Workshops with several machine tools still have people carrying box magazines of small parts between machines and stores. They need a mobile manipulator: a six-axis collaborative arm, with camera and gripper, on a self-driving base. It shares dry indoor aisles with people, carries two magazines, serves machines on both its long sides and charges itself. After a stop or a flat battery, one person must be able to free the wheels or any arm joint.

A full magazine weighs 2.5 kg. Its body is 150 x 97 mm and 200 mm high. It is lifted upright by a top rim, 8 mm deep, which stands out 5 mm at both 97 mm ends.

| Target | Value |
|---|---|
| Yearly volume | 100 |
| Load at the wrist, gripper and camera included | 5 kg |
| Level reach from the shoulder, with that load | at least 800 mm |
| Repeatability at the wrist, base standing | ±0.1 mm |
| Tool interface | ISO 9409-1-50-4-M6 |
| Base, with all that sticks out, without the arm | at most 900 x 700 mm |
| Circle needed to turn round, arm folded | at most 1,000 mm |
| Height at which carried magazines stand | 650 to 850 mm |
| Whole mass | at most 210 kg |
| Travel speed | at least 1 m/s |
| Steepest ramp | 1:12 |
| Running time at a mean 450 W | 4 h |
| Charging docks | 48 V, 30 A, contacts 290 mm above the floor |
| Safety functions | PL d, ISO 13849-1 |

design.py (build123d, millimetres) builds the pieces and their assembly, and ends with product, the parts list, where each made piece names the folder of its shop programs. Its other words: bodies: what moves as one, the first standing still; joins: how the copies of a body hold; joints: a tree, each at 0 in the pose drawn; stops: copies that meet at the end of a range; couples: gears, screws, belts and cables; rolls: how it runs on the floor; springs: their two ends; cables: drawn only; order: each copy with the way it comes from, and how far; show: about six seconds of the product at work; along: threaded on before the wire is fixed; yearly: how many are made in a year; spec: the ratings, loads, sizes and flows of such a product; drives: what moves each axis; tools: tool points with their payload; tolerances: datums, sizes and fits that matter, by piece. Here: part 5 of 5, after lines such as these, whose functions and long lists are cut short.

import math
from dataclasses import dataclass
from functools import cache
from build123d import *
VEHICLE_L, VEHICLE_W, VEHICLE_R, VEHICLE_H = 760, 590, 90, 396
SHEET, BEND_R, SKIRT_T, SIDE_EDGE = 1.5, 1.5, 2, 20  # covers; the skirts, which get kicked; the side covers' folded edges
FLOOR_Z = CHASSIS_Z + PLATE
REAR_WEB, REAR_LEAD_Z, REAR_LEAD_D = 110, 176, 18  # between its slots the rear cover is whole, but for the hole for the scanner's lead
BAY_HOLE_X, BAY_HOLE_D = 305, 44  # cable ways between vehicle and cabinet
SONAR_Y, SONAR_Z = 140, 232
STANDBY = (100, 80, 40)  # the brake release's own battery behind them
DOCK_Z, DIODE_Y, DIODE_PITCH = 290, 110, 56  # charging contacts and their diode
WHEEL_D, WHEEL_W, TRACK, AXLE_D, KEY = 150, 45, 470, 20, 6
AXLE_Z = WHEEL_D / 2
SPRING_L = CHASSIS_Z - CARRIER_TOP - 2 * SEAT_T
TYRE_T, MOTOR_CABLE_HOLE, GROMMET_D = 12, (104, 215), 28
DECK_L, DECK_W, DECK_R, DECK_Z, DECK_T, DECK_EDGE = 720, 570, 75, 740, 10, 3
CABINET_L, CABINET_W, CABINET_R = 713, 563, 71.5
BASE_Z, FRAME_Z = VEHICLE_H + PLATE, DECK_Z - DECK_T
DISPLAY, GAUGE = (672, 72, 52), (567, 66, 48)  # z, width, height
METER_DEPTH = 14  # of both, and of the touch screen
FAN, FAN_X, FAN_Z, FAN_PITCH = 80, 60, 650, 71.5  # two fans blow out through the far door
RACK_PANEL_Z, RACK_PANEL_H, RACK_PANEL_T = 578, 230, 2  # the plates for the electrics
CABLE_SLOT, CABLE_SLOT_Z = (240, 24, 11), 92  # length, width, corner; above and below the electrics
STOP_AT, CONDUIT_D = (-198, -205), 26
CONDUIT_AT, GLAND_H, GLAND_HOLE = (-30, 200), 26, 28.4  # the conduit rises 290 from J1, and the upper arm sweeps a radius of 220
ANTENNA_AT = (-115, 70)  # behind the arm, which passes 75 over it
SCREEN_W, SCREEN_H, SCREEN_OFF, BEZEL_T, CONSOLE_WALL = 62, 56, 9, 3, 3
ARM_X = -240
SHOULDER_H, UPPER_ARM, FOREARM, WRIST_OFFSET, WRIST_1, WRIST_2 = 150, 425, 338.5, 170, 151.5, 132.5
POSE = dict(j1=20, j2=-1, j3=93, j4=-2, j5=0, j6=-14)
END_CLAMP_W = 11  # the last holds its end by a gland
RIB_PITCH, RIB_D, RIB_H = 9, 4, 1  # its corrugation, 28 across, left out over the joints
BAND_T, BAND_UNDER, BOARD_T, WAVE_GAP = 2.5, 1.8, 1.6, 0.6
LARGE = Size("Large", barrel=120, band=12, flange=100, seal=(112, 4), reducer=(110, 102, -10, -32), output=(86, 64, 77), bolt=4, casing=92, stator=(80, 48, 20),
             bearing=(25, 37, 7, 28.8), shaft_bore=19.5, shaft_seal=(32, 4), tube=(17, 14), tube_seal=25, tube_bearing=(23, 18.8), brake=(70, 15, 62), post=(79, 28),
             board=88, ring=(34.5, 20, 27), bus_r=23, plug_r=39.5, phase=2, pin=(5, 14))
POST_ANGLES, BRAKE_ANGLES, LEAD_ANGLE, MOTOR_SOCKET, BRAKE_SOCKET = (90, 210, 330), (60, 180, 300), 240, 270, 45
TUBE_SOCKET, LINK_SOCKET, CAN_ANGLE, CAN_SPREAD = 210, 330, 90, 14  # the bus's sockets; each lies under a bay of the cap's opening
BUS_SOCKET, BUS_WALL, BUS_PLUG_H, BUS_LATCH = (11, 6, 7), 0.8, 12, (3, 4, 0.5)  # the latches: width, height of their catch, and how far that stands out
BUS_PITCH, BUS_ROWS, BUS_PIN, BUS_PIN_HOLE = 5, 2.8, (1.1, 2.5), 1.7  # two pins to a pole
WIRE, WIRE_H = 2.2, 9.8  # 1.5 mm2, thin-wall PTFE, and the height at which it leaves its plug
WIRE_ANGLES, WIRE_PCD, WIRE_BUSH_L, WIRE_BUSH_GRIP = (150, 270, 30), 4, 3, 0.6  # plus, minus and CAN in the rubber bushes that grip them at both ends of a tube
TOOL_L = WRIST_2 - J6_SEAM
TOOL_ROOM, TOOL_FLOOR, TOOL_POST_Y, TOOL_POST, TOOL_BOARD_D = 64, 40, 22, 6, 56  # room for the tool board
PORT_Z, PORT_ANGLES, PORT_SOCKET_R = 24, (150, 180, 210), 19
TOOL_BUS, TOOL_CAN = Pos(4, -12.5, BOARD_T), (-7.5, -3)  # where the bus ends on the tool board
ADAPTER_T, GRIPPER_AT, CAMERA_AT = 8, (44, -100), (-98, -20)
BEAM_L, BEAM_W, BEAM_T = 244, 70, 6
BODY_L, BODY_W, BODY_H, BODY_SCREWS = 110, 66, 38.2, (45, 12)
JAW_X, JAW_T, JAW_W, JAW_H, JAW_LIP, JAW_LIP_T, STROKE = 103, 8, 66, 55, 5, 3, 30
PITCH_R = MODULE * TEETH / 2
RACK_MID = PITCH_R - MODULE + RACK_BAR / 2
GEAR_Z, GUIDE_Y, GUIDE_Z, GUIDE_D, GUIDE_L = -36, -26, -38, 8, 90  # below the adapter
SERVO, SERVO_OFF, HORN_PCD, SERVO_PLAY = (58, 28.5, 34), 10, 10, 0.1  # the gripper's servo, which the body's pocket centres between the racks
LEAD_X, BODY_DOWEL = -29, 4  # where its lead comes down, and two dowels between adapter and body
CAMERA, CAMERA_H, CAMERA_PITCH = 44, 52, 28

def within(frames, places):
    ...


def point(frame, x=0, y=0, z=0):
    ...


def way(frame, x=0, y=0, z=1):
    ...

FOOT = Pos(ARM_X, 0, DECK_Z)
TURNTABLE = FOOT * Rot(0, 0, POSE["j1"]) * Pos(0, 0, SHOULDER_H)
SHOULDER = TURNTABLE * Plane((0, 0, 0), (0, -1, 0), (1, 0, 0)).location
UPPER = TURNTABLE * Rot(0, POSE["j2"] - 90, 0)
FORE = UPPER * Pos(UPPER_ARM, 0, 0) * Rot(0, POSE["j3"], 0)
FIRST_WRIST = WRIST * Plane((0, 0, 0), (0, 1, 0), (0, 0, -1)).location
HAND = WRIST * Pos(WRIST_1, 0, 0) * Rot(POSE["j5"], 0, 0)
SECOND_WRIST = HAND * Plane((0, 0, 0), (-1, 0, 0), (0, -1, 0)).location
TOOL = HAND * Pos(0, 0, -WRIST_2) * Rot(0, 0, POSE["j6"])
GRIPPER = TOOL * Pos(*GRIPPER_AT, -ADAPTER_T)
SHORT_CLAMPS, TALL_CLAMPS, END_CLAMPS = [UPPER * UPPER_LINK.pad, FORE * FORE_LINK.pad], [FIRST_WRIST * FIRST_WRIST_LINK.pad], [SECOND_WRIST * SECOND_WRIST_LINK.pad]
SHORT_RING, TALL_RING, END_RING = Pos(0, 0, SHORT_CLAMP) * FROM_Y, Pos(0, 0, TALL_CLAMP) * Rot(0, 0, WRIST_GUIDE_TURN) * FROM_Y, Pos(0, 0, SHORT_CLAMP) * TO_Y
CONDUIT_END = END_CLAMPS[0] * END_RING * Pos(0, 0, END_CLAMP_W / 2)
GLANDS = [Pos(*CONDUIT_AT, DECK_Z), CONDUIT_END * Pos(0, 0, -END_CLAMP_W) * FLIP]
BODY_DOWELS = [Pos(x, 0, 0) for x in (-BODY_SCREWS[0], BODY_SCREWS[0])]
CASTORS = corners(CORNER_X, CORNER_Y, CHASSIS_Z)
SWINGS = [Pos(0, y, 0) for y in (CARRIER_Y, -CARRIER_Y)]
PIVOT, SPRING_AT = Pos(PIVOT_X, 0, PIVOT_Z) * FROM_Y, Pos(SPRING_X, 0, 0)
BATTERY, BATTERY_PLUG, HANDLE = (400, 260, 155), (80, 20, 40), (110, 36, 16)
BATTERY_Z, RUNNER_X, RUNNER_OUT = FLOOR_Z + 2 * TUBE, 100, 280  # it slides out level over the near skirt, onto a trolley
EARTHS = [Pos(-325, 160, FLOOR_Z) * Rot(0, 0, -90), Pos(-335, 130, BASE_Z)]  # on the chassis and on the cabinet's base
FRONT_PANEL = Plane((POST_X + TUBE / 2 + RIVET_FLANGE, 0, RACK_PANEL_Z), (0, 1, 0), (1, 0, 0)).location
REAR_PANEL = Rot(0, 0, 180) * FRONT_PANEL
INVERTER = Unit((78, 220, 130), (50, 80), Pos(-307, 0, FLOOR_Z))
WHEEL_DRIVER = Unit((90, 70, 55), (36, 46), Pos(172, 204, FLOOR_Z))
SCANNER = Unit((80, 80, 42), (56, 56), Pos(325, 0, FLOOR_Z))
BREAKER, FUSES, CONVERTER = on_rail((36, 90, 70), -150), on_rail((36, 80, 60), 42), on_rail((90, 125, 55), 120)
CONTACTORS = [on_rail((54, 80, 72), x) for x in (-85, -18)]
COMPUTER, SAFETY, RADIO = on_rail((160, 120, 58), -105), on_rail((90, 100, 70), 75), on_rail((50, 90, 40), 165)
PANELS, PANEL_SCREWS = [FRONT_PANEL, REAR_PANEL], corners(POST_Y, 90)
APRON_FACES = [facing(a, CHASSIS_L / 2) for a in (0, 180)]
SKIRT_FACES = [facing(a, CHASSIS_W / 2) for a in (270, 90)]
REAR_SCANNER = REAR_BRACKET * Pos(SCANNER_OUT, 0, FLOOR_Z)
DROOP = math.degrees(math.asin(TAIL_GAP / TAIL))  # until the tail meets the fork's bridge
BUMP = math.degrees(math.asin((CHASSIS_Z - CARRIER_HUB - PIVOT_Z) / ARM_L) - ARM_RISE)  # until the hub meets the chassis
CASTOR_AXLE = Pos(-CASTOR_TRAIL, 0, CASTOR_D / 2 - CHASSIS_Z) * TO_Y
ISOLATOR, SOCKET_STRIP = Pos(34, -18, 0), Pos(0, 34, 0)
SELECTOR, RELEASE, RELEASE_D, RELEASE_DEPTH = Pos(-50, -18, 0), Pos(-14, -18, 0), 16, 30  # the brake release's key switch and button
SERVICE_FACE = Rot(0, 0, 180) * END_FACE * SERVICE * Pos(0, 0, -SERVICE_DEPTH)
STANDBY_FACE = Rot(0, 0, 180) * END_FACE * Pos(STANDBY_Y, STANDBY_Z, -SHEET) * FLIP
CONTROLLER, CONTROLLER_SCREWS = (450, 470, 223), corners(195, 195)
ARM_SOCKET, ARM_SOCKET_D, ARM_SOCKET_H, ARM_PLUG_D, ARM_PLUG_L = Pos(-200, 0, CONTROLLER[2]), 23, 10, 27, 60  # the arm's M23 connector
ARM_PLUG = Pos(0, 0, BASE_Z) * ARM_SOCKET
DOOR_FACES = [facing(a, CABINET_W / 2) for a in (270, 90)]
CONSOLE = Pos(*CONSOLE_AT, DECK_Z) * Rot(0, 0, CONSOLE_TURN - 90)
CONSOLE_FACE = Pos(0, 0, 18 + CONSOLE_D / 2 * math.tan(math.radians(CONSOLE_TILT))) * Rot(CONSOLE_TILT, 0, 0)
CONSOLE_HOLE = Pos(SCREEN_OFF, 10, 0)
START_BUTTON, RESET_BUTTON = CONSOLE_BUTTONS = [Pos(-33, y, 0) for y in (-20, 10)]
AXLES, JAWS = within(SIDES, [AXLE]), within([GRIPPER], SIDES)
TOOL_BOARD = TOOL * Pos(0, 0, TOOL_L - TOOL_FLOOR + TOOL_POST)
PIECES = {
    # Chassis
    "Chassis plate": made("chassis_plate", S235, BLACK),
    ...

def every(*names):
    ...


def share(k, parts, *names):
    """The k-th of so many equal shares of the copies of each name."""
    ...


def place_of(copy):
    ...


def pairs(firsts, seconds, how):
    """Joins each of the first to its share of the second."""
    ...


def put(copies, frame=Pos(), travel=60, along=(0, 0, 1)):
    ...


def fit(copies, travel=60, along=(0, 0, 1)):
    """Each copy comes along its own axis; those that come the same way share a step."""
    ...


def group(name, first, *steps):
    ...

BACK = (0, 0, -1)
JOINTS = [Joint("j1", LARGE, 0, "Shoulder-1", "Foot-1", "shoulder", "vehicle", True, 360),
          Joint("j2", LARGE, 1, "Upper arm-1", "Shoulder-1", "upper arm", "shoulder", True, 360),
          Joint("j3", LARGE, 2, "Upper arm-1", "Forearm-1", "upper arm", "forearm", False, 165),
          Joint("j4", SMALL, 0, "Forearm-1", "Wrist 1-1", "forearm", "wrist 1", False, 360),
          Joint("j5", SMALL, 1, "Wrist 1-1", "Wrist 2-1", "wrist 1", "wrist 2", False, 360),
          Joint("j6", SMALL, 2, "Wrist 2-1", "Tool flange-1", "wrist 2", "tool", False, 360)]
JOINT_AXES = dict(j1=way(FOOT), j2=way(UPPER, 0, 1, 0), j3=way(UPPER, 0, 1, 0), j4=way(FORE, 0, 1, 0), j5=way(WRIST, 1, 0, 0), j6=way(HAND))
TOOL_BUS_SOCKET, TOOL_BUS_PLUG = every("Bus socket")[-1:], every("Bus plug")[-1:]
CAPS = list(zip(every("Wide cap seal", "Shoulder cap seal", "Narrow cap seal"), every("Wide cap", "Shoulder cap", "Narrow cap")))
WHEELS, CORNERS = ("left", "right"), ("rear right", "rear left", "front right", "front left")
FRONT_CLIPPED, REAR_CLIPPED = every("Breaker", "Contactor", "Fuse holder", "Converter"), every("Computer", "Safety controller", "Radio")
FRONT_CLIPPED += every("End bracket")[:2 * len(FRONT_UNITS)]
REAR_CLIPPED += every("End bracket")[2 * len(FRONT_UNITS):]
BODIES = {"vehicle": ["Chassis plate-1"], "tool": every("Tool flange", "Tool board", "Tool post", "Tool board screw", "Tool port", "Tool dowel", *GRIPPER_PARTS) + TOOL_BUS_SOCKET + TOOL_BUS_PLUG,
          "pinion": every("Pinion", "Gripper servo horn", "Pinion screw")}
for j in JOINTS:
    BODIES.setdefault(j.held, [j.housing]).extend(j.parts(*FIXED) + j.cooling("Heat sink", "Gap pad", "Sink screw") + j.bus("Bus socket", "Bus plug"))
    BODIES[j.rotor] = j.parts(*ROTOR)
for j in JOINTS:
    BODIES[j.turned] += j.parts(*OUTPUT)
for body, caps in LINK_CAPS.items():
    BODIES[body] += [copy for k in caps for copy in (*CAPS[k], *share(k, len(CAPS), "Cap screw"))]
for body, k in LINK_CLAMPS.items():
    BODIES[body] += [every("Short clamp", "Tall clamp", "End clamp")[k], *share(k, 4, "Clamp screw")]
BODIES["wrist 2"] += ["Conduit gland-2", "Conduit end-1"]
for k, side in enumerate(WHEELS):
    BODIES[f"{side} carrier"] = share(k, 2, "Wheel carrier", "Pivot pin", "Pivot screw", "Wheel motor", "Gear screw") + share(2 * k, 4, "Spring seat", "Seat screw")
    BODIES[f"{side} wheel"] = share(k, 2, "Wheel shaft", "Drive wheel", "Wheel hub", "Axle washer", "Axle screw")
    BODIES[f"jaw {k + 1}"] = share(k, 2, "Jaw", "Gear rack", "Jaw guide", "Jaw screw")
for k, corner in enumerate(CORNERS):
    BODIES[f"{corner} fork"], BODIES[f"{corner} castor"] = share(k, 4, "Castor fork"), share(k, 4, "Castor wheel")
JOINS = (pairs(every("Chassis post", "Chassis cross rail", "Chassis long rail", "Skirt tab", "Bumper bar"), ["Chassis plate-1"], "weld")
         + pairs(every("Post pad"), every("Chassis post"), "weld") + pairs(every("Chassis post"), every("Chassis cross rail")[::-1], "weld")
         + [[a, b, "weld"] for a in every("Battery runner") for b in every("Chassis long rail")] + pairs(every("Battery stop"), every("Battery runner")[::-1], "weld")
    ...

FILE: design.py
for j in JOINTS:  # hubs sit on the shaft's flats in retaining compound; the bearings' outer rings are bonded while the wave washer preloads them
    JOINS += (pairs(j.parts("stator"), j.parts("motor casing"), "glue") + pairs(j.parts("magnet rotor", "wave generator", "brake disc"), j.parts("rotor shaft"), "glue")
              + pairs(j.parts("bearing inner ring"), j.parts("rotor shaft"), "press") + pairs(j.parts("bearing outer ring"), j.parts("motor casing", "end shield"), "glue")
              + pairs(j.parts("lead sleeve"), j.parts("end shield"), "glue") + pairs(j.parts("tube bearing outer ring", "motor encoder"), j.parts("encoder hub"), "glue")
              + pairs(j.parts("output encoder"), j.parts("cable tube"), "glue") + pairs(j.parts("lip seal", "reducer dowel"), [j.housing], "press")
              + pairs(j.parts("shaft seal", "tube seal"), j.parts("motor casing", "wave generator"), "press") + pairs(j.parts("socket dowel"), [j.socket], "press")
              + pairs(j.parts("socket dowel"), j.parts("output flange"), "press") + pairs(j.parts("holder grommet", "tube grommet"), j.parts("wire holder", "cable tube"), "press")
              + pairs(j.bus("Bus socket"), j.parts("drive board"), "solder"))


def hinge(name, on, moves, frame, **more):
    return dict(name=name, type="hinge", on=on, moves=moves, at=point(frame), axis=more.pop("axis", None) or way(frame), **more)


MM_PER_DEGREE = math.radians(PITCH_R)
AXES, COUPLES, DRIVES, STOPS, SPRINGS = [], [], [], [], []
# Torques are the motor's, times 101, at 79 % efficiency; wheels 1.27 N m times 20 at 90 %; the jaws get 40 N each, and 120 N for a moment
# Each board counts its joint's turns and stores the count; without power the brake holds the joint, and a board that is changed is mastered anew
# The ranges are the bare arm's. With the conduit fitted, the controller keeps J1 within 120 degrees of the pose, J4 and J5 within 90 and J6 within 180, and the arm off the deck
for j in JOINTS:
    on, moves = (j.turned, j.held) if j.inward else (j.held, j.turned)
    AXES += [hinge(j.name, on, moves, j.frame, axis=JOINT_AXES[j.name], range=[-j.limit - POSE[j.name], j.limit - POSE[j.name]]), hinge(j.rotor, j.held, j.rotor, j.frame, axis=JOINT_AXES[j.name])]
    COUPLES.append(dict(follows=j.rotor, drive=j.name, ratio=-101 if j.inward else 101, between=j.parts("wave generator", "flexspline" if j.inward else "circular spline"), unit=True))
    DRIVES.append(dict(joint=j.name, by=j.parts("stator", "magnet rotor"), brake=True, **(dict(rated=135, peak=200, speed=178) if j.size is LARGE else dict(rated=35, peak=55, speed=180))))
AXES.append(hinge("grip", "tool", "pinion", GRIPPER, range=[0, STROKE / MM_PER_DEGREE], holds_by=every("Gripper servo", "Gripper servo horn")))
DRIVES.append(dict(joint="grip", by=every("Gripper servo", "Gripper servo horn"), rated=0.8, peak=2.4, speed=150, brake=True))  # without power its worm holds the load
for k, side in enumerate(WHEELS):
    carrier, wheel, jaw = f"{side} carrier", f"{side} wheel", f"jaw {k + 1}"
    AXES += [hinge(f"{side} spring", "vehicle", carrier, SWINGS[k] * PIVOT, range=[-DROOP, BUMP]),
             hinge(wheel, carrier, wheel, AXLES[k] * Pos(0, 0, TRACK / 2), axis=[0, 1, 0]),
             dict(name=jaw, type="slide", on="tool", moves=jaw, at=point(JAWS[k], BODY_L / 2, RACK_MID, GEAR_Z), axis=way(JAWS[k], -1, 0, 0), range=[0, STROKE])]
    DRIVES.append(dict(joint=wheel, by=share(k, 2, "Wheel motor", "Wheel shaft"), rated=23, peak=60, speed=900, brake=True))
    COUPLES.append(dict(follows=jaw, drive="grip", ratio=MM_PER_DEGREE, between=[f"Gear rack-{k + 1}", "Pinion-1"]))
    STOPS += [dict(joint=f"{side} spring", at=BUMP, between=[f"Wheel carrier-{k + 1}", "Chassis plate-1"]),
              dict(joint=f"{side} spring", at=-DROOP, between=share(k, 2, "Wheel carrier", "Pivot fork"))]
    SPRINGS += [{"copy": copy, "from": [carrier, point(place_of(copy))], "to": ["vehicle", point(place_of(copy), 0, 0, SPRING_L)]} for copy in share(k, 2, "Wheel spring")]
for corner, castor in zip(CORNERS, CASTORS):
    AXES += [hinge(f"{corner} swivel", "vehicle", f"{corner} fork", castor), hinge(f"{corner} castor", f"{corner} fork", f"{corner} castor", castor * CASTOR_AXLE)]


def drive_steps(j):
    """The cartridge is built and plugged aside, with its tube and the lead in it, and a 0.5 foil between output ring and read head. It is bolted into its link, and given its seal.
    The flange is spun onto the tube and bolted. A pin in the ring's hub, through the cap's opening, turns the tube until the foil just drags; the nut locks it, and the foil is drawn out."""
    rear = lambda *kinds, travel=130: put(j.parts(*kinds), j.frame, travel, BACK)
    front = lambda copies, travel=60: put(copies, j.frame, travel)
    aside = lambda name, travel=130: put([f"@{j.name} {name}"], j.frame, travel, BACK)
    rings = list(zip(j.parts("bearing inner ring"), j.parts("bearing outer ring")))
    cooling = [put(copies, j.frame, 60, BACK) for copies in map(j.cooling, ("Heat sink", "Sink screw", "Gap pad")) if copies]
    return [group(j.rotor, *j.parts("rotor shaft"), rear("magnet rotor"), front(list(rings[0])), put(list(rings[1]), j.frame, 60, BACK)),
            group(f"{j.name} hub", *j.parts("encoder hub"), rear("tube bearing inner ring", "tube bearing outer ring"), rear("motor encoder")),
            group(f"{j.name} board", *j.parts("drive board"), *fit(j.bus("Bus socket"), 20)),
            group(f"{j.name} tube", *j.parts("cable tube"), rear("output encoder")),
            group(f"{j.name} drive", *j.parts("motor casing"), front(j.parts("shaft seal")), rear("stator"), rear("wave washer"), aside("rotor"), rear("end shield"), rear("lead sleeve"), rear("shield screw"),
                  rear("brake", "brake disc"), rear("brake screw"), aside("hub"), *fit(j.parts("hub screw"), 20), *cooling, rear("board post"), aside("board"), rear("holder post"),
                  front(j.parts("flexspline", "circular spline", "wave generator")), front(j.parts("tube seal")), aside("tube", 150),
                  rear("wire holder"), rear("board screw"), rear("holder grommet"), *fit(j.bus("Bus plug")[:1], 20))], [
            front(j.parts("reducer dowel")), front([f"@{j.name} drive"], 150), front(j.parts("reducer screw")), front(j.parts("lip seal")),
            front(j.parts("output flange")), front(j.parts("flange screw")), front(j.parts("tube nut")), front(j.parts("tube grommet")), front(j.parts("O-ring"))]


def link_steps(body):
    drives = [drive_steps(j) for j in JOINTS if j.held == body]
    return [step for aside, _ in drives for step in aside] + [group(body, BODIES[body][0], *[step for _, steps in drives for step in steps])]


def couple_steps(j):
    """The next link slides onto the joint; radial screws hold it on its shoulder, and spring dowels then take out all play."""
    # The band is a closed ring: it waits on the barrel, and is then pulled over the screws
    steps = [put([f"@{j.held if j.inward else j.turned}"], j.frame, 30, BACK if j.inward else (0, 0, 1))]
    aside = lambda copy: way(TURNTABLE, math.copysign(120, (TURNTABLE.inverse() * place_of(copy)).position.X), 0, 0)
    for copies in (j.parts("socket screw"), j.parts("socket dowel")):
        low = [copy for copy in copies if j.name == "j2" and way(place_of(copy))[2] < -0.8]  # these face the deck, and come from the side
        steps += [*fit([copy for copy in copies if copy not in low], 25), *[{"put": [copy], "path": [way(place_of(copy), 0, 0, 22), aside(copy)]} for copy in low]]
    return [*steps, {"put": j.parts("band"), "in_place": "opened"}]


def wheel_steps(k):
    """The arm is raised against its spring until the pin goes in."""
    side, mine = WHEELS[k], lambda *names: share(k, 2, *names)
    lower, upper = ([*fit(share(n, 4, "Spring seat"), 20), *fit(share(n, 4, "Seat screw"), 20)] for n in (2 * k, 2 * k + 1))
    return [group(f"{side} fork", *mine("Pivot fork"), *fit(mine("Bush"), 20)), put([f"@{side} fork"], along=BACK), put(mine("Fork screw"), travel=20), *upper, put(mine("Wheel spring"), along=BACK),
            group(f"{side} drive", *mine("Wheel carrier"), *lower, put(mine("Wheel motor", "Wheel shaft"), AXLES[k], 100, BACK),
                  *[put(mine(*names), AXLES[k]) for names in (["Gear screw"], ["Wheel hub", "Drive wheel"], ["Axle washer"], ["Axle screw"])]),
            put([f"@{side} drive"], travel=160, along=BACK), put(mine("Pivot pin"), AXLES[k], 70), *fit(mine("Pivot screw"), 20)]


def panel_steps(k, clipped):
    name, mine = f"panel {k + 1}", lambda *names: share(k, 2, *names)
    return [group(name, *mine("Electrics panel"), *[step for kind in ("Slot edging", "DIN rail", "Rail screw", "Rail nut") for step in fit(mine(kind))],
                  *[put([copy for copy in clipped if copy.startswith("End") == ends], PANELS[k], 90) for ends in (False, True)]), put([f"@{name}"], PANELS[k], 110)]


BUTTON_NUT_WAYS = [[way(CONSOLE * CONSOLE_FACE, *move) for move in ((0, 0, -7), (SCREEN_OFF - at.position.X, -at.position.Y, 0), (0, 0, 40))] for at in CONSOLE_BUTTONS]
ORDER = [
    {"put": ["Chassis plate-1"]}, put(every("Chassis post")), put(every("Chassis cross rail")), put(every("Chassis long rail")), put(every("Post pad")), put(every("Skirt tab")),
    put(every("Battery runner")), put(every("Battery stop")), put(every("Tie dowel")),
    put(every("Bumper bar"), along=BACK), *fit(every("Cover boss"), 30), put(["Grommet-1"], travel=20), put(["Earth lug-1"]), put(["Earth screw-1"]),
    put(every("Castor guard"), along=BACK), *[put(share(k, 4, "Castor stem", "Castor fork", "Castor wheel"), travel=120, along=BACK) for k in range(4)], put(every("Castor nut")),
    put(every("Inverter", "Wheel driver", "Scanner"), travel=260), *fit(every("Floor screw"), 20), *wheel_steps(0), *wheel_steps(1),
    *[step for k, side in enumerate(WHEELS[::-1]) for step in (group(f"{side} skirt", f"Skirt-{k + 1}", *fit(share(k, 2, "Skirt stud"), 20, BACK)), put([f"@{side} skirt"], SKIRT_FACES[k]))],
    *fit(every("Skirt nut"), 12), *fit(every("Apron")), *fit(every("Apron screw")),
    group("service panel", "Service plate-1", *fit(every("Isolator", "Socket strip", "Release selector", "Release button")), *fit(every("Fitting screw")[:4] + every("Release nut"))),
    group("rear cover", "Rear cover-1", *fit(every("Service standoff"), 20, BACK), put(["@service panel"], SERVICE_FACE, 40, BACK), *fit(every("Service screw"), 20),
          *fit(every("Sonar")), *fit(every("Sonar nut"), 30), *fit(["Scanner grommet-1"], 20)),
    group("front cover", "Front cover-1", *fit(every("Dock contacts")), *fit(every("Fitting screw")[4:], 20), *fit(["Dock diode-1"], 20), *fit(every("Diode screw"), 20)),
    group("hood", "Top plate-1", put(every("Bay grommet"), travel=30), put(["@rear cover"], along=BACK), put(["@front cover"], along=BACK), *fit(every("Hood screw"), 20),
          {"put": every("Standby battery"), "path": [[100, 0, 0], [0, 0, -VEHICLE_H]]}, *fit(every("Standby screw"), 20)),
    put(["@hood"], travel=260), *fit(every("Strip screw"), 20),
    {"put": every("Strip nut"), "path": [[-12, 0, 0], [0, 0, 60], [-170, 0, 0], [0, 0, 200]]},
    group("rear scanner", "Scanner bracket-1", put(["Rear scanner-1"]), *fit(every("Rear scanner screw"), 20)), put(["@rear scanner"], APRON_FACES[1]), *fit(every("Bracket screw"), 20),
    group("cabinet frame", "Cabinet base-1", put(every("Cabinet post")), put(every("Lock tab")), put(every("Top rail")), put(every("Deck rail")), put(["Arm plate-1"])),
    group("cabinet", "@cabinet frame", *fit(every("Rivet nut", "Deck nut"), 20), *fit(every("Door magnet", "Corner magnet")), put(["Earth lug-2"]), put(["Earth screw-2"]),
           {"put": ["Arm controller-1"], "path": [[0, 0, 64], [0, -560, 0]]}, *fit(every("Controller screw"), 20)),
    put(["@cabinet"]), *[{"put": every(name)[k::2], "path": [[0, 0, 30], [0, y, 0]]} for name in ("Tie washer", "Tie bolt") for k, y in enumerate((-60, 60))],
    # The battery slides in, and is changed, through the near side; its plug and screws are reached through the far side
    put(["Battery-1"], SKIRT_FACES[0], 480), *fit(every("Battery washer"), 20), *fit(every("Battery screw"), 20),
    *fit(every("Side cover")), *fit(every("Side screw"), 20),
    *panel_steps(0, FRONT_CLIPPED), *panel_steps(1, REAR_CLIPPED), *fit(every("Panel screw"), 20),
    group("deck", "Deck-1", put(every("Foot dowel")), put(every("Stop collar", "Stop button")), put(["Conduit gland-1", "Antenna-1"]), *fit(every("Stop nut", "Gland nut", "Antenna nut"))),
    put(["@deck"]), put(every("Deck screw")), put(["Tray-1"]), put(every("Tray screw")),
    group("rack", "Rack base-1", put(every("Rack cross wall", "Rack end wall")), *fit(every("Wall screw"))), put(["@rack"]), put(every("Rack screw"), travel=20),
    *fit(every("Cabinet cover"), 220, (1, 0, 0)),
    put(["Foot-1"]), put(every("Foot bolt")),
    # The plug on J1's lead drops through the foot ahead of the shoulder, and is screwed on through a door's opening
    *link_steps("shoulder"), {"put": ["Arm plug-1"], "path": [[0, 0, ARM_SOCKET_H + 2], [ARM_X - ARM_SOCKET.position.X, 0, 0], [0, 0, 160]]}, *couple_steps(JOINTS[0]),
    group("display door", "Display door-1", *fit(every("Status display", "Battery gauge"))), put(["@display door"], DOOR_FACES[0]),
    group("fan door", "Fan door-1", *fit(every("Fan"), 40, BACK), *fit(every("Fan screw")), *fit(every("Fan nut"), 20)), put(["@fan door"], DOOR_FACES[1]), *fit(every("Panel lock")),
    group("console", "Console-1", *fit(every("Start button", "Reset button"), 20), *[{"put": [nut], "path": path} for nut, path in zip(every("Button nut"), BUTTON_NUT_WAYS)]),
    put(["@console"], travel=20), put(every("Console screw")), *fit(["Touch screen-1"], 30),
    *link_steps("upper arm"), *couple_steps(JOINTS[1]), *link_steps("forearm"), *couple_steps(JOINTS[2]),
    *link_steps("wrist 1"), *couple_steps(JOINTS[3]), *link_steps("wrist 2"), *couple_steps(JOINTS[4]),
    group("tool board", "Tool board-1", *fit(TOOL_BUS_SOCKET, 20)),
    group("tool", "Tool flange-1", *fit(every("Tool post")), put(["@tool board"], TOOL), *fit(every("Tool board screw")), *fit(TOOL_BUS_PLUG), *fit(every("Tool port"), 20)),
    *couple_steps(JOINTS[5]),
    # Each lead's far contacts have passed tube, flange and nut, and are clicked into their plugs; these latch in through the bays of the open ends, and the caps go on
    {"put": JOINTS[0].bus("Bus plug")[1:], "path": [way(JOINTS[0].frame * Rot(0, 0, LINK_SOCKET), *move) for move in ((0, 0, -20), (-10, 0, 0), (0, 0, -70))]},
    *[step for j in JOINTS[1:] for step in fit(j.bus("Bus plug")[1:], 90)],
    *[step for k, (seal, cap) in enumerate(CAPS) for part in ([seal], [cap], share(k, len(CAPS), "Cap screw")) for step in fit(part, 30)],
    *[group(f"jaw {k + 1}", f"Jaw-{k + 1}", put(share(k, 2, "Gear rack", "Jaw guide"), JAWS[k], 20, (-1, 0, 0)), *fit(share(k, 2, "Jaw screw"))) for k in range(2)],
    group("gripper", "Adapter-1", *fit(every("Tool dowel", "Gripper dowel"), 24), put(["Gripper beam-1"], TOOL, 50, BACK), put(["Gripper body-1"], TOOL, 50, BACK), *fit(every("Gripper screw")),
          put(every("Gripper servo", "Gripper servo horn"), TOOL, 50, BACK), *fit(every("Servo screw")), *[put([f"@jaw {k + 1}"], JAWS[k], 80, (1, 0, 0)) for k in range(2)],
          put(["Pinion-1"], TOOL, 20, BACK), *fit(every("Pinion screw")), put(["Gripper cover-1"], TOOL, 30, BACK), *fit(every("Cover screw", "Jaw stop")),
          put(["Camera-1"], TOOL, 20, BACK), *fit(every("Camera screw")), put(["Lens-1"], TOOL, 20, BACK)),
    put(["@gripper"], TOOL, 30, BACK), *fit(every("Adapter screw")),
    *fit(every("Short clamp", "Tall clamp", "End clamp"), 20), *fit(every("Clamp screw"), 20), *fit(["Conduit gland-2"], 20), *fit(["Conduit end-1"], 12),
]

# ================================================================ cables
RED, BLUE, DATA, SHEATH, MAINS, EARTH = "#c0281e rubber", "#1f4fb0 rubber", "#3f9b4a rubber", "black rubber", "grey rubber", "#9bc41e rubber"
BUS, CAN = (RED, SHEATH, DATA), 2  # plus, minus, and the twisted CAN pair, which is drawn as one wire
PAIR = ((RED, 1.2), (SHEATH, -1.2))  # both leads of a small load, side by side


def run(body, frame, *points):
    return [(body, Vector(point(frame, *p))) for p in points]


def fixed(*points):
    return run("vehicle", Pos(), *points)


def node(body, at, along):
    return [body, [round(v, 2) for v in at], [round(v, 3) for v in along.normalized()]]


def cable(d, finish, path):
    """Straight from corner to corner, with bends of three diameters' radius."""
    legs = [(b - a).normalized() for (_, a), (_, b) in zip(path, path[1:])]
    through = []
    for (body, at), come, go in zip(path, legs[:1] + legs, legs + legs[-1:]):
        reach = 3 * d * math.tan(math.radians(come.get_angle(go)) / 2)
        through += [node(body, at - come * reach, come), node(body, at + go * reach, go)] if reach > 0.5 else [node(body, at, come + go)]
    return dict(d=d, finish=finish, through=through)


def hose(d, path):
    """One smooth curve through all the points."""
    legs = [(b - a).normalized() / (b - a).length for (_, a), (_, b) in zip(path, path[1:])]
    return dict(d=d, finish=SHEATH, through=[node(body, at, come + go) for (body, at), come, go in zip(path, legs[:1] + legs, legs + legs[-1:])])


def ribs(conduit, body):
    """The corrugation where the conduit lies along one link, as a coil round it."""
    stretch, r = [spot for spot in conduit["through"] if spot[0] == body], (conduit["d"] - RIB_D) / 2 + RIB_H
    ends = [(Vector(at), Vector(along)) for _, at, along in stretch]
    line = Wire([Edge.make_bezier(a, a + u * (b - a).length / 3, b - v * (b - a).length / 3, b) for (a, u), (b, v) in zip(ends, ends[1:])])
    side, through = Plane((0, 0, 0), z_dir=ends[0][1]).x_dir, []
    for step in range(2, int(6 * line.length / RIB_PITCH) - 1):
        share = step * RIB_PITCH / 6 / line.length
        along = line % share
        side = (side - along * side.dot(along)).normalized().rotate(Axis((0, 0, 0), along), 60)
        through.append(node(body, line @ share + side * r, along.cross(side) * math.tau * r + along * RIB_PITCH))
    return dict(d=RIB_D, finish=conduit["finish"], through=through)


def at_board(j, angle, r, height):
    return run(j.held, j.frame * Rot(0, 0, angle), (r, 0, j.size.board_back - height))


def link_side(j):
    """Whether the link that houses the drive runs off along the drive's +x or -x."""
    return -1 if j.name in ("j3", "j4") else 1


def from_plug(body, plug, k, *steps):
    """The plus or minus wire as it leaves its plug; each step is how far it has run, and how far it has risen."""
    return run(body, place_of(plug), *[((0.5 - k) * BUS_PITCH, BUS_SOCKET[1] / 2 + out, WIRE_H + up) for out, up in ((0, 0), *steps)])


def through_tube(j, k):
    """From its plug on the board through the holder's bush, the tube and the tube's bush into the next link."""
    s, rise, socket = j.size, j.size.bus_r - 16.2, CAN_ANGLE + link_side(j) * CAN_SPREAD
    if k == CAN:
        start = at_board(j, socket, s.bus_r, 0) + at_board(j, socket, s.bus_r, WIRE_H + rise)
    else:
        start = from_plug(j.held, j.bus("Bus plug")[0], k, (2.8, 0), (2.8 + rise, rise))
    return (start + at_board(j, WIRE_ANGLES[k], WIRE_PCD / 2, WIRE_H + rise) + at_board(j, WIRE_ANGLES[k], WIRE_PCD / 2, 0)
            + run(j.turned, j.frame * Rot(0, 0, WIRE_ANGLES[k]), (WIRE_PCD / 2, 0, s.floor), (WIRE_PCD / 2, 0, s.tube_tip + 1)))


def to_link(j, k):
    """From the second plug over the board's rim into the link that houses the drive; round the holder, where the link lies on the other side."""
    s, side = j.size, link_side(j)
    if k == CAN:
        socket = CAN_ANGLE - side * CAN_SPREAD
        return at_board(j, socket, s.bus_r, 0) + at_board(j, socket, s.bus_r, WIRE_H) + run(j.held, j.frame, (side * s.board / 2, 6, s.wire_z))
    r = s.post[0] / 2 + (3 if side > 0 else 5 + k * (WIRE + 0.5))
    start = from_plug(j.held, j.bus("Bus plug")[1], k, (r - s.bus_r - BUS_SOCKET[1] / 2, 0))
    return start + [spot for angle in range(0, 180, 30) for spot in at_board(j, angle, r + 0.5, WIRE_H) if side < 0]


def onward(path, body, frame, side, *points):
    """Carries a wire on through a link, so far to the side of the link's middle plane."""
    return path + run(body, frame, *[(x, y, side) for x, y in points])


def bus(k):
    """One wire of the arm's bus, as its seven lengths from plug to plug."""
    j1, j2, j3, j4, j5, j6 = JOINTS
    side = (0, 1, -1)[k] * 2 * WIRE
    level = lambda j, frame: (frame.inverse() * j.frame * Pos(0, 0, j.size.wire_z)).position.Y
    hop = lambda start, link, end, *points: onward(start, end.held, link, side, *points) + to_link(end, k)[::-1]
    first, last = through_tube(j1, k), through_tube(j6, k)
    x, y, _ = first[-1][1] - FOOT.position
    tool = run("tool", TOOL_BOARD, (*TOOL_CAN, 9), (*TOOL_CAN, BOARD_T)) if k == CAN else from_plug("tool", TOOL_BUS_PLUG[0], k, (8, 0))[::-1]
    return [first + run("vehicle", FOOT, (x, y, -22)) + run("vehicle", ARM_PLUG, (x, y, ARM_PLUG_L + 12), (x, y, ARM_PLUG_L)),
            hop(through_tube(j2, k), SHOULDER, j1, (52, 0)),
            hop(to_link(j2, k), UPPER, j3, (90, level(j2, UPPER) + 15 + 2 * side)),
            hop(through_tube(j3, k), FORE, j4, (0, 5), (FOREARM - 70, level(j4, FORE))),
            hop(through_tube(j4, k), FIRST_WRIST, j5, (62, 0), (44, level(j5, FIRST_WRIST))),
            hop(through_tube(j5, k), SECOND_WRIST, j6, (38, 0), (38, level(j6, SECOND_WRIST) + 2)),
            last + tool]


def motor_lead(j, offset):
    """Out through the end shield, and round the brake to its plug on the board's motor side."""
    s, out, plug = j.size, j.frame * Rot(0, 0, LEAD_ANGLE), j.frame * Rot(0, 0, MOTOR_SOCKET)
    inner = s.brake[0] / 2 + s.phase / 2 + 0.3
    return (run(j.held, out, (inner, offset, s.stack - s.stator[2] - 4), (inner, offset, s.shield_back - 4 + offset))
            + run(j.held, plug, (s.plug_r, offset, s.shield_back - 10 + offset), (s.plug_r, offset, s.board_z)))


def brake_lead(j):
    s, z = j.size, j.size.shield_back - 5
    return run(j.held, j.frame * Rot(0, 0, BRAKE_SOCKET - 25), (s.brake[0] / 2, 0, z)) + run(j.held, j.frame * Rot(0, 0, BRAKE_SOCKET), (s.plug_r, 0, z - 2), (s.plug_r, 0, s.board_z))


def in_line(body, frame, *distances):
    return run(body, frame, *[(0, 0, z) for z in distances])


def terminal(panel, unit, x, side=-1, depth=30):
    """On the lower (or upper) face of a unit on that panel."""
    return point(panel * unit.place, x, side * unit.size[1] / 2, depth)


def drop(at, z):
    return [at, (at[0], at[1], z)]


def across_cabinet(start, end, y, z=RACK_PANEL_Z + CABLE_SLOT_Z):
    """From the top of a unit on the power panel to the top of one on the control panel, through both panels' upper slots."""
    return fixed(*drop(start, z), (200, y, z), (-200, y, z), *drop(end, z)[::-1])


POWER = lambda unit, *place, **more: terminal(FRONT_PANEL, unit, *place, **more)
CONTROL = lambda unit, *place, **more: terminal(REAR_PANEL, unit, *place, **more)
SLOT_UP, SLOT_DOWN, UNDER_HOOD = RACK_PANEL_Z + CABLE_SLOT_Z, RACK_PANEL_Z - CABLE_SLOT_Z, 368
FRONT_BAY, REAR_BAY = (lambda x, y, z: (BAY_HOLE_X + x, y, z)), (lambda x, y, z: (-BAY_HOLE_X + x, y, z))
PLUG_TOP, DRIVER_TOP = BATTERY_Z + BATTERY[2] - 10, FLOOR_Z + WHEEL_DRIVER.size[2]
ISOLATOR_AT, STRIP_AT = point(SERVICE_FACE * ISOLATOR), point(SERVICE_FACE * SOCKET_STRIP)
DRIVER_X, DRIVER_Y = WHEEL_DRIVER.place.position.X - WHEEL_DRIVER.size[0] / 2 + 8, WHEEL_DRIVER.place.position.Y  # its cables rise behind the scanner's field
DIODE_BACK = VEHICLE_L / 2 - SHEET - 22


def up_front(x, y, end, z):
    """Up through the front cable way to a unit's lower face."""
    return [FRONT_BAY(x, y, UNDER_HOOD - 6), FRONT_BAY(x, y, z), *drop(end, z + 25)[::-1]]


def up_rear(x, y, end, z):
    return [REAR_BAY(x, y, UNDER_HOOD - 12), REAR_BAY(x, y, z), *drop(end, z + 20)[::-1]]


def to_controller(x, y, end_y, z):
    """Up through the rear cable way, and through the panel's lower slot to the arm controller."""
    return [REAR_BAY(x, y, UNDER_HOOD - 12), REAR_BAY(x, y, z), (-285, end_y, SLOT_DOWN), (-CONTROLLER[0] / 2, end_y, SLOT_DOWN)]


def from_service(place, x, y, *depths):
    """Straight back from a fitting on the service plate."""
    return run("vehicle", SERVICE_FACE * place, *[(x, y, -depth) for depth in depths])


def from_standby(x, y):
    return run("vehicle", STANDBY_FACE, (x, y, STANDBY[2]), (x, y, STANDBY[2] + 30))


def from_isolator(dy, *more):
    x, y, z = ISOLATOR_AT
    return fixed((x, y + dy, z), (-290, y + dy, z), (-240, y + dy, UNDER_HOOD), *more)


def to_battery(x, z=UNDER_HOOD):
    """Down into its plug, on the far side: nothing hangs in its way out."""
    y = (BATTERY[1] + BATTERY_PLUG[1]) / 2
    return [(x, y, z), (x, y, PLUG_TOP)]


def to_wheel(k):
    x, y, motor = MOTOR_CABLE_HOLE[0], MOTOR_CABLE_HOLE[1] + 12 * k - 6, 60 - 120 * k
    return fixed((DRIVER_X - 8, y, 172), (x, y, 172), (x, y, 98 - 10 * k), (x + 10 * k, motor, AXLE_Z)) + run(f"{WHEELS[k]} carrier", Pos(), (30, motor, AXLE_Z))


def from_encoder(k, *more):
    """From a wheel's safety encoder up through the grommet, and back beside the battery."""
    x, y, motor, low, high = MOTOR_CABLE_HOLE[0] - 8, MOTOR_CABLE_HOLE[1] + 6 * k - 3, 25 - 50 * k, AXLE_Z + 15, UNDER_HOOD - 42 + 8 * k
    return (run(f"{WHEELS[k]} carrier", Pos(), (30, motor, low))
            + fixed((x - 16 + 8 * k, motor, low), (x, y, 106 - 8 * k), (x, y, 175), (x - 26, y, 205), (x - 26, y, high), (-205, y, high), *more))


def from_scanner(y, *more):
    """Up through the blind sector behind its head, and back over the battery."""
    x = SCANNER.place.position.X - SCANNER.size[0] / 2
    return fixed((x, y, 172), (x - 23, y, 172), (x - 23, y, UNDER_HOOD + 8), (-220, 4 * y, UNDER_HOOD + 8), *more)


def fan_lead(x, offset):
    z = SLOT_UP + 7 + offset
    return fixed((x, CABINET_W / 2 - SHEET - 25, FAN_Z + offset), (x, 200 + x / 4, FAN_Z + offset), (200, 96 + x / 15, z), (285, 96 + x / 15, z),
                 *drop(POWER(CONVERTER, 25 + x / 6, 1, 17 + 2 * offset), z - 7)[::-1])


def start_lead(offset):
    down = (SCREEN_OFF - 2.5, 10 + offset)
    return (run("vehicle", CONSOLE * CONSOLE_FACE * START_BUTTON, (0, offset, -12), (0, offset, -17)) + run("vehicle", CONSOLE, (-24, offset + 5, 11), (*down, 13), (*down, SLOT_UP - DECK_Z + offset))
            + fixed((-240, -92, SLOT_UP + offset), *drop(CONTROL(SAFETY, 17, 1, 30 + 2 * offset), SLOT_UP + offset)[::-1]))


# Supply rails
#   48 V, 80 A    battery (own protection and fuse) > isolator > 50 A breaker, in 10 mm2
#   48 V, 30 A    dock contacts > diode, or service socket > the battery's charge port, which is fused: the contacts are dead off the dock, with a charger plugged in too
#   48 V, 50 A    breaker > two safety contactors in series > wheel driver (60 A for seconds), in 2 x 6 mm2
#   48 V, 23 A    breaker > inverter, in 2 x 6 mm2
#   230 V, 4.4 A  inverter (fuse, residual current breaker) > arm controller, in 3 x 1.5 mm2 with earth; chassis and cabinet each have their own earth screw
#   24 V, 10 A    breaker > 10 A fuse > converter > computer, safety controller and fans; radio, sensors and displays take it from what reads them
#   48 V, 21 A    arm controller (current-limited, cut in a stop) > M23 plug > J1 to J6 > tool board: a power pair with latching 30 A plugs, and a CAN FD pair
#   48 V, 2 A     standby battery (kept full from the 1 A fuse) > release button > key switch > the release input of the wheel driver or of the arm controller
#   24 V, 3 A     tool board > the three tool ports, 1.5 A at most to each
# Loads and inputs
#   J1 to J3 motors (15 A, 22 A peak), J4 to J6 motors (6 A peak): three phase wires each, by a keyed plug for 15 A and 30 A peak, to the bridge on the joint's own board
#   J1 to J6 brakes (48 V, 0.17 and 0.1 A): a pair each to two switches in series on the board, both off in a reset. Both encoder rings of a joint are read by chips on that board
#   Wheel motors (30 A peak) with brakes and encoders: one hybrid cable each to the wheel driver
#   Stop, start and reset buttons, both scanners, sonars: to the safety controller, which opens both contactors, the wheel driver's torque-off and the arm controller's stop inputs
#   Wheels' safety encoders: a cable each straight to the safety controller, which works out speed and direction itself and switches both scanners' fields by them
#     It stops the vehicle above 1.2 m/s, and when any point of its outline passes 0.3 m/s backward or in a turn on the spot
#     After a standstill it allows a turn, on the spot or in a curve, only once the vehicle has rolled 450 mm straight, or after a reset by hand
#     A stop of under a second between roll and turn does not count if both scanners' fields stay clear
#   Pendant socket: stop button and enabling switch, two channels each, to the safety controller; 24 V and data to the arm controller. Without a pendant its plug bridges the stop
#   Brake release: the key chooses both wheels or one of J1 to J6, and that brake is open while the button is held: in a stop, with the isolator off or the battery flat too
#     The wheel driver passes it to the brakes alone (2 x 7 W, over two hours). The arm controller feeds the bus with 1 A, and the chosen joint's motor brakes it to 10 degrees a second
#     Both units keep their drives off while the release input is live
#   Battery's charge, current, temperature and warnings: by CAN to the computer, which shows the charge on the gauge, docks at 25 % (after 4 h at 450 W, of 2.4 kWh) and parks at 10 %
#   Scanner's measured data, safety controller's status, status display, touch screen, radio with its antenna: to the computer. Fans: to the converter
#   Gripper servo (24 V, 1.5 A) with its encoder: to a tool port, so that a stop cuts it; its worm keeps the hold
#   Camera: 24 V and trigger from a tool port; Ethernet through the conduit to the computer
#     That lead runs free through the conduit's end, and a retractile length inside pays out 250 mm more as J6 turns
# A sheathed cable is drawn as one, whatever its cores, and every cable without its plugs, lugs and ties
# The conduit slides in its three guides, and its slack lies in a loop behind the shoulder and a bow beyond J4
#   It is 500 long between the clamps across J4, which asks 400 at +90 degrees; J5 has 220 and draws up to 70 more from that bow
CONDUIT = cable(CONDUIT_D, SHEATH, in_line("vehicle", GLANDS[0], 4, 150) + fixed((-22, 156, 958), (-35, 104, 980)) + run("shoulder", TURNTABLE, (42, -80, 63), (-70, -84, 124))
                + run("upper arm", UPPER, (174, -121, 91)) + in_line("upper arm", SHORT_CLAMPS[0] * SHORT_RING, -43, 93) + run("upper arm", UPPER, (446, -172, 81), (501, -153, 52), (516, -110, 20))
                + in_line("forearm", SHORT_CLAMPS[1] * SHORT_RING, -13, 13) + run("forearm", FORE, (318, 97, 43), (405, 29, 49))
                + in_line("wrist 1", TALL_CLAMPS[0] * TALL_RING, -53, 18) + run("wrist 2", HAND, (-44, -47, 91)) + in_line("wrist 2", GLANDS[1], 77, 4))
RIBBED = ("vehicle", "shoulder", "upper arm", "forearm", "wrist 1", "wrist 2")
CABLES = [
    CONDUIT,
    hose(4, in_line("wrist 2", CONDUIT_END, -END_CLAMP_W - 4, 8, 16) + run("tool", TOOL, (46, -81, 53), (72, -97, 32), (56, -92, 12), (20, -66, 3), (-30, -42, 3), (-98, -20, 3), (-126, -20, 2),
                                                                        (-136, -20, -16), (CAMERA_AT[0] - CAMERA / 2, CAMERA_AT[1], -32))),

    hose(4, run("tool", TOOL * Rot(0, 0, PORT_ANGLES[2]), (48, 0, TOOL_L - PORT_Z), (62, 6, TOOL_L - PORT_Z - 2))
         + run("tool", GRIPPER, (-72, 34, 24), (LEAD_X - 10, 5, 24), (LEAD_X, 0, 10), (LEAD_X, 0, -8), (SERVO_OFF - SERVO[0] / 2, 0, -22))),
    cable(4, SHEATH, run("tool", TOOL * Rot(0, 0, PORT_ANGLES[1]), (48, 0, TOOL_L - PORT_Z), (66, 0, TOOL_L - PORT_Z)) + run("tool", TOOL, (-88, 20, 8), (-88, 20, -32), (-88, CAMERA_AT[1] + CAMERA / 2, -32))),
    *[cable(WIRE, DATA, run("tool", TOOL * Rot(0, 0, a), (30, 0, TOOL_L - PORT_Z), (PORT_SOCKET_R, 0, TOOL_L - PORT_Z), (PORT_SOCKET_R, 0, TOOL_L - TOOL_FLOOR + TOOL_POST + BOARD_T))) for a in PORT_ANGLES],
    *[cable(WIRE, BUS[k], path) for k in range(len(BUS)) for path in bus(k)],
    *[cable(j.size.phase, BLUE, motor_lead(j, k * (j.size.phase + 0.05))) for j in JOINTS for k in (-1, 0, 1)],
    *[cable(2, MAINS, brake_lead(j)) for j in JOINTS],
    # 48 V
    cable(7, RED, from_isolator(-4, *to_battery(-10))),
    cable(7, RED, from_isolator(4, (200, 85, UNDER_HOOD), *up_front(-10, -11, POWER(BREAKER, -10), 432))),
    cable(7, SHEATH, fixed(*to_battery(10, UNDER_HOOD + 8)[::-1], (200, -30, UNDER_HOOD + 8), *up_front(2, -15, POWER(BREAKER, 0, depth=42), 440))),
    cable(10, SHEATH, fixed((-290, -40, FLOOR_Z + INVERTER.size[2]), (-290, -40, UNDER_HOOD - 8), (200, -50, UNDER_HOOD - 8), *up_front(-9, 0, POWER(BREAKER, 10), 462))),
    cable(10, SHEATH, fixed(*drop(POWER(BREAKER, 0, 1), SLOT_UP), *drop(POWER(CONTACTORS[0], -4, 1), SLOT_UP)[::-1])),
    cable(10, SHEATH, fixed(*drop(POWER(CONTACTORS[0], 0), 500), *drop(POWER(CONTACTORS[1], 0), 500)[::-1])),
    cable(10, SHEATH, fixed((DRIVER_X, DRIVER_Y - 20, DRIVER_TOP), (DRIVER_X, DRIVER_Y - 20, UNDER_HOOD - 8), *up_front(4, 12, POWER(CONTACTORS[1], 16, depth=48), 450))),
    cable(10, SHEATH, fixed(*drop(POWER(BREAKER, 0, 1, 50), SLOT_UP + 16), *drop(POWER(FUSES, -8, 1, 40), SLOT_UP + 16)[::-1])),
    cable(6, SHEATH, fixed(*drop(POWER(FUSES, -8), SLOT_DOWN), *drop(POWER(CONVERTER, -30), SLOT_DOWN)[::-1])),
    cable(9, SHEATH, fixed((VEHICLE_L / 2, 0, DOCK_Z), (325, 0, DOCK_Z), (325, DIODE_Y - 14, DOCK_Z), (DIODE_BACK, DIODE_Y - 14, DOCK_Z))),
    cable(9, SHEATH, fixed((DIODE_BACK, DIODE_Y + 14, DOCK_Z), (300, DIODE_Y + 14, DOCK_Z), (215, 150, UNDER_HOOD + 4), *to_battery(30, UNDER_HOOD + 4))),
    cable(8, SHEATH, fixed((STRIP_AT[0], STRIP_AT[1] + 4, STRIP_AT[2]), (-290, STRIP_AT[1] + 4, STRIP_AT[2]), (-225, 140, UNDER_HOOD), *to_battery(-30))),
    *[cable(8, "#e8731a rubber", to_wheel(k)) for k in range(2)],
    # Brake release
    cable(4, MAINS, from_standby(10, -15) + fixed((-240, -100, UNDER_HOOD), (200, -100, UNDER_HOOD), (300, -60, UNDER_HOOD - 6), *up_front(14, -2, POWER(FUSES, 10, depth=48), 412))),
    cable(4, MAINS, from_standby(-35, 10) + from_service(RELEASE, 3, 0, RELEASE_DEPTH, 60)[::-1]),
    cable(4, MAINS, from_service(RELEASE, -3, 0, RELEASE_DEPTH, 52) + from_service(SELECTOR, 3, -3, 52, RELEASE_DEPTH)),
    cable(4, MAINS, from_service(SELECTOR, -3, -3, RELEASE_DEPTH, 90)
          + fixed((-205, DRIVER_Y + 24, 290), (DRIVER_X, DRIVER_Y + 24, 290), (DRIVER_X, DRIVER_Y + 24, DRIVER_TOP - 8))),
    cable(5, MAINS, from_service(SELECTOR, 0, 3, RELEASE_DEPTH, 75) + fixed(REAR_BAY(5, 8, 305), *to_controller(5, 8, 25, 440))),
    # 230 V
    cable(8, MAINS, fixed((-BAY_HOLE_X + 12, 0, FLOOR_Z + INVERTER.size[2]), REAR_BAY(12, 0, SLOT_DOWN), (-CONTROLLER[0] / 2, 0, SLOT_DOWN))),
    cable(3.5, EARTH, run("vehicle", EARTHS[0], (12.2, 0, 2.2), (24, 0, 2.2), (38, 0, 15), (EARTHS[0].position.Y - INVERTER.size[1] / 2, 0, 15))),
    cable(3.5, EARTH, run("vehicle", EARTHS[1], (12.2, 0, 2.2), (45, 0, 2.2), (85, 0, 40), (-EARTHS[1].position.X - CONTROLLER[0] / 2, 0, 40))),
    # 24 V and signals
    cable(5, MAINS, across_cabinet(POWER(CONVERTER, -10, 1), CONTROL(COMPUTER, 0, 1), 108)),
    cable(5, MAINS, across_cabinet(POWER(CONVERTER, -20, 1), CONTROL(SAFETY, -35, 1), 40)),
    *[cable(4, RED, across_cabinet(POWER(unit, 12, 1, 15), CONTROL(SAFETY, x, 1), y)) for unit, x, y in ((CONTACTORS[0], -10, -70), (CONTACTORS[1], -22, -30))],
    *[cable(2, finish, fan_lead(x, offset)) for x in (-FAN_X, FAN_X) for finish, offset in PAIR],
    cable(5, DATA, fixed(*drop(CONTROL(COMPUTER, 60, 1, 45), 660), *drop(CONTROL(RADIO, 0, 1, 20), 660)[::-1])),
    cable(5, DATA, fixed(*drop(CONTROL(COMPUTER, 72, 1, 45), 654), *drop(CONTROL(SAFETY, 5, 1, 50), 654)[::-1])),
    cable(3, SHEATH, fixed((*ANTENNA_AT, FRAME_Z - 10), (*ANTENNA_AT, SLOT_UP + 14), (-170, -55, SLOT_UP + 14), (-283, -55, SLOT_UP + 8), *drop(CONTROL(RADIO, 15, 1, 12), SLOT_UP + 8)[::-1])),
    cable(5, DATA, fixed(*drop(CONTROL(COMPUTER, 40), SLOT_DOWN), (-CONTROLLER[0] / 2, 65, SLOT_DOWN))),
    cable(5, RED, fixed(*drop(CONTROL(SAFETY, 20), SLOT_DOWN), (-CONTROLLER[0] / 2, -95, SLOT_DOWN))),
    cable(5, RED, fixed((*STOP_AT, DECK_Z - 48), (*STOP_AT, SLOT_UP), (-230, -108, SLOT_UP), *drop(CONTROL(SAFETY, 33, 1), SLOT_UP)[::-1])),
    *[cable(2, finish, start_lead(offset)) for finish, offset in PAIR],
    cable(3, MAINS, run("vehicle", CONSOLE * CONSOLE_FACE * RESET_BUTTON, (0, 0, -12), (0, 0, -24)) + run("vehicle", CONSOLE * CONSOLE_HOLE, (-0.5, 4, 20), (-0.5, 4, SLOT_UP - DECK_Z - 6))
          + fixed((-240, -82, SLOT_UP - 6), *drop(CONTROL(SAFETY, 7, 1, 20), SLOT_UP - 6)[::-1])),
    cable(4, DATA, run("vehicle", CONSOLE, (SCREEN_OFF + 2, 10, 27.3), (SCREEN_OFF + 2, 10, SLOT_UP - DECK_Z + 7)) + fixed((-235, 50, SLOT_UP + 7), *drop(CONTROL(COMPUTER, 55, 1), SLOT_UP + 7)[::-1])),
    cable(4, DATA, fixed((0, METER_DEPTH - CABINET_W / 2, DISPLAY[0]), (0, -200, DISPLAY[0]), (-200, 62, SLOT_UP - 7), *drop(CONTROL(COMPUTER, 43, 1), SLOT_UP - 7)[::-1])),
    cable(4, DATA, fixed((0, METER_DEPTH - CABINET_W / 2, GAUGE[0]), (0, 34 - CABINET_W / 2, GAUGE[0]), (0, 34 - CABINET_W / 2, 645), (-170, 92, 650), (-230, 92, SLOT_UP),
                         *drop(CONTROL(COMPUTER, 13, 1), SLOT_UP)[::-1])),
    cable(4, DATA, fixed(*to_battery(0, UNDER_HOOD + 14)[::-1], (-200, 105, UNDER_HOOD + 14), (-235, 62, UNDER_HOOD + 12), *up_rear(11, 11, CONTROL(COMPUTER, 65, depth=20), 470))),
    cable(4, DATA, fixed((*CONDUIT_AT, DECK_Z + 4), (*CONDUIT_AT, SLOT_UP + 16), (-200, 80, SLOT_UP + 12), (-260, 80, SLOT_UP), *drop(CONTROL(COMPUTER, 25, 1), SLOT_UP)[::-1])),
    cable(5, RED, fixed((DRIVER_X, DRIVER_Y, DRIVER_TOP), (DRIVER_X, DRIVER_Y, UNDER_HOOD - 20), (-220, DRIVER_Y, UNDER_HOOD - 20), (-255, -25, UNDER_HOOD - 20), REAR_BAY(2, -15, 335), *up_rear(2, -15, CONTROL(SAFETY, 0), 450))),
    cable(5, DATA, fixed((DRIVER_X, DRIVER_Y + 12, DRIVER_TOP), (DRIVER_X, DRIVER_Y + 12, UNDER_HOOD - 12), (-210, DRIVER_Y + 12, UNDER_HOOD - 12), *up_rear(2, 15, CONTROL(COMPUTER, 0), 430))),
    cable(5, RED, from_scanner(-12, *up_rear(-8, -12, CONTROL(SAFETY, -20, depth=45), 465))),
    # The rear scanner's rises between cover and inverter
    cable(5, RED, fixed((REAR_SCANNER.position.X + SCANNER.size[0] / 2, 0, REAR_LEAD_Z - 2), (-362, 0, REAR_LEAD_Z - 2), (-362, -9, UNDER_HOOD + 2), REAR_BAY(-14, -9, UNDER_HOOD + 2),
                        REAR_BAY(-14, -9, 410), *drop(CONTROL(SAFETY, 10, depth=57), 430)[::-1])),
    cable(5, DATA, from_scanner(12, REAR_BAY(-2, 40, 335), REAR_BAY(-2, 4, 335), *up_rear(-2, 4, CONTROL(COMPUTER, -20, depth=45), 458))),
    cable(5, DATA, fixed((STRIP_AT[0], STRIP_AT[1] - 5, STRIP_AT[2]), (-335, STRIP_AT[1] - 5, STRIP_AT[2]), *up_rear(-8, 12, CONTROL(COMPUTER, 20, depth=45), 445))),
    cable(5, RED, from_service(SOCKET_STRIP, 2, -6, 0, 50) + fixed(REAR_BAY(-9, 3, 325), *up_rear(-9, 3, CONTROL(SAFETY, -38, depth=57), 420))),
    cable(5, DATA, from_service(SOCKET_STRIP, 2, 6, 0, 55) + fixed(REAR_BAY(4, 40, 326), REAR_BAY(4, 1, 326), *to_controller(4, 1, 12, 470))),
    cable(5, RED, from_encoder(0, (-250, -14, 326), REAR_BAY(10, -11, 326), *up_rear(10, -11, CONTROL(SAFETY, -30, depth=18), 470))),
    cable(5, RED, from_encoder(1, (-235, 60, 334), (-272, -6, 315), REAR_BAY(-2, -6, 315), *up_rear(-2, -6, CONTROL(SAFETY, -38, depth=30), 480))),
    *[cable(3, DATA, fixed((24 - VEHICLE_L / 2, y, SONAR_Z), (-330, y, SONAR_Z), (-330, y, 320), *up_rear(-15, y / 40, CONTROL(SAFETY, 30 - y / 20, depth=45), 478 - y / 20))) for y in (-SONAR_Y, SONAR_Y)],
    *[ribs(CONDUIT, body) for body in RIBBED],
]

# ================================================================ tolerances
DOWEL_ZONE = 0.03  # in which the dowel holes of adapter and gripper body lie
TOLERANCES = {piece: {"features": [{"at": point(place), "position": DOWEL_ZONE} for place in within([middle], BODY_DOWELS)]}
              for piece, middle in (("Adapter", Pos(*GRIPPER_AT, -ADAPTER_T / 2)), ("Gripper body", Pos(0, 0, -BEAM_T - BODY_DOWEL)))}


product = {
    "name": "Mobile manipulator with a six-axis collaborative arm",
    "yearly": 100,
    "pieces": PIECES,
    "bodies": BODIES,
    "joins": JOINS,
    "joints": AXES,
    "couples": COUPLES,
    "drives": DRIVES,
    "stops": STOPS,
    "springs": SPRINGS,
    "cables": CABLES,
    "order": ORDER,
    "tolerances": TOLERANCES,
    "tools": [{"on": "Tool flange-1", "at": point(TOOL), "payload_kg": 5}],
    "rolls": {"along": [1, 0, 0], "wheels": [[f"{side} wheel", f"Drive wheel-{k + 1}"] for k, side in enumerate(WHEELS)]
              + [[f"{corner} castor", f"Castor wheel-{k + 1}"] for k, corner in enumerate(CORNERS)]},
    "show": [{"move": {"roll": 400}, "seconds": 1.2},
             {"move": {"j1": -100, "j2": 20, "j3": -25, "j4": 5, "j5": 35, "j6": 90}, "seconds": 1.4},
             {"move": {"j2": 42, "j3": -14, "j4": -28, "j5": 0}, "seconds": 0.9},
             {"move": {"grip": 170}, "seconds": 1},
             {"move": {"j1": 10, "j2": -8, "j3": 8, "j4": 0, "j6": -10}, "seconds": 1.5},
             {"move": {"j2": -9, "j3": 30, "j4": -21}, "seconds": 0.7},
             {"move": {"grip": 0}, "seconds": 1}],
    "spec": {"size": [None, VEHICLE_W, None], "grams": 168000,
             "volts": 48, "watts": 450, "run_hours": 4,
             "work": [{"drive": "grip", "by": "motor", "out": "jaw 1", "travel": STROKE, "newtons": 40, "rated": 800}],
             "mates": [["Tool flange-1", "PCD 50"], ["Foot-1", "PCD 132"]]},
}
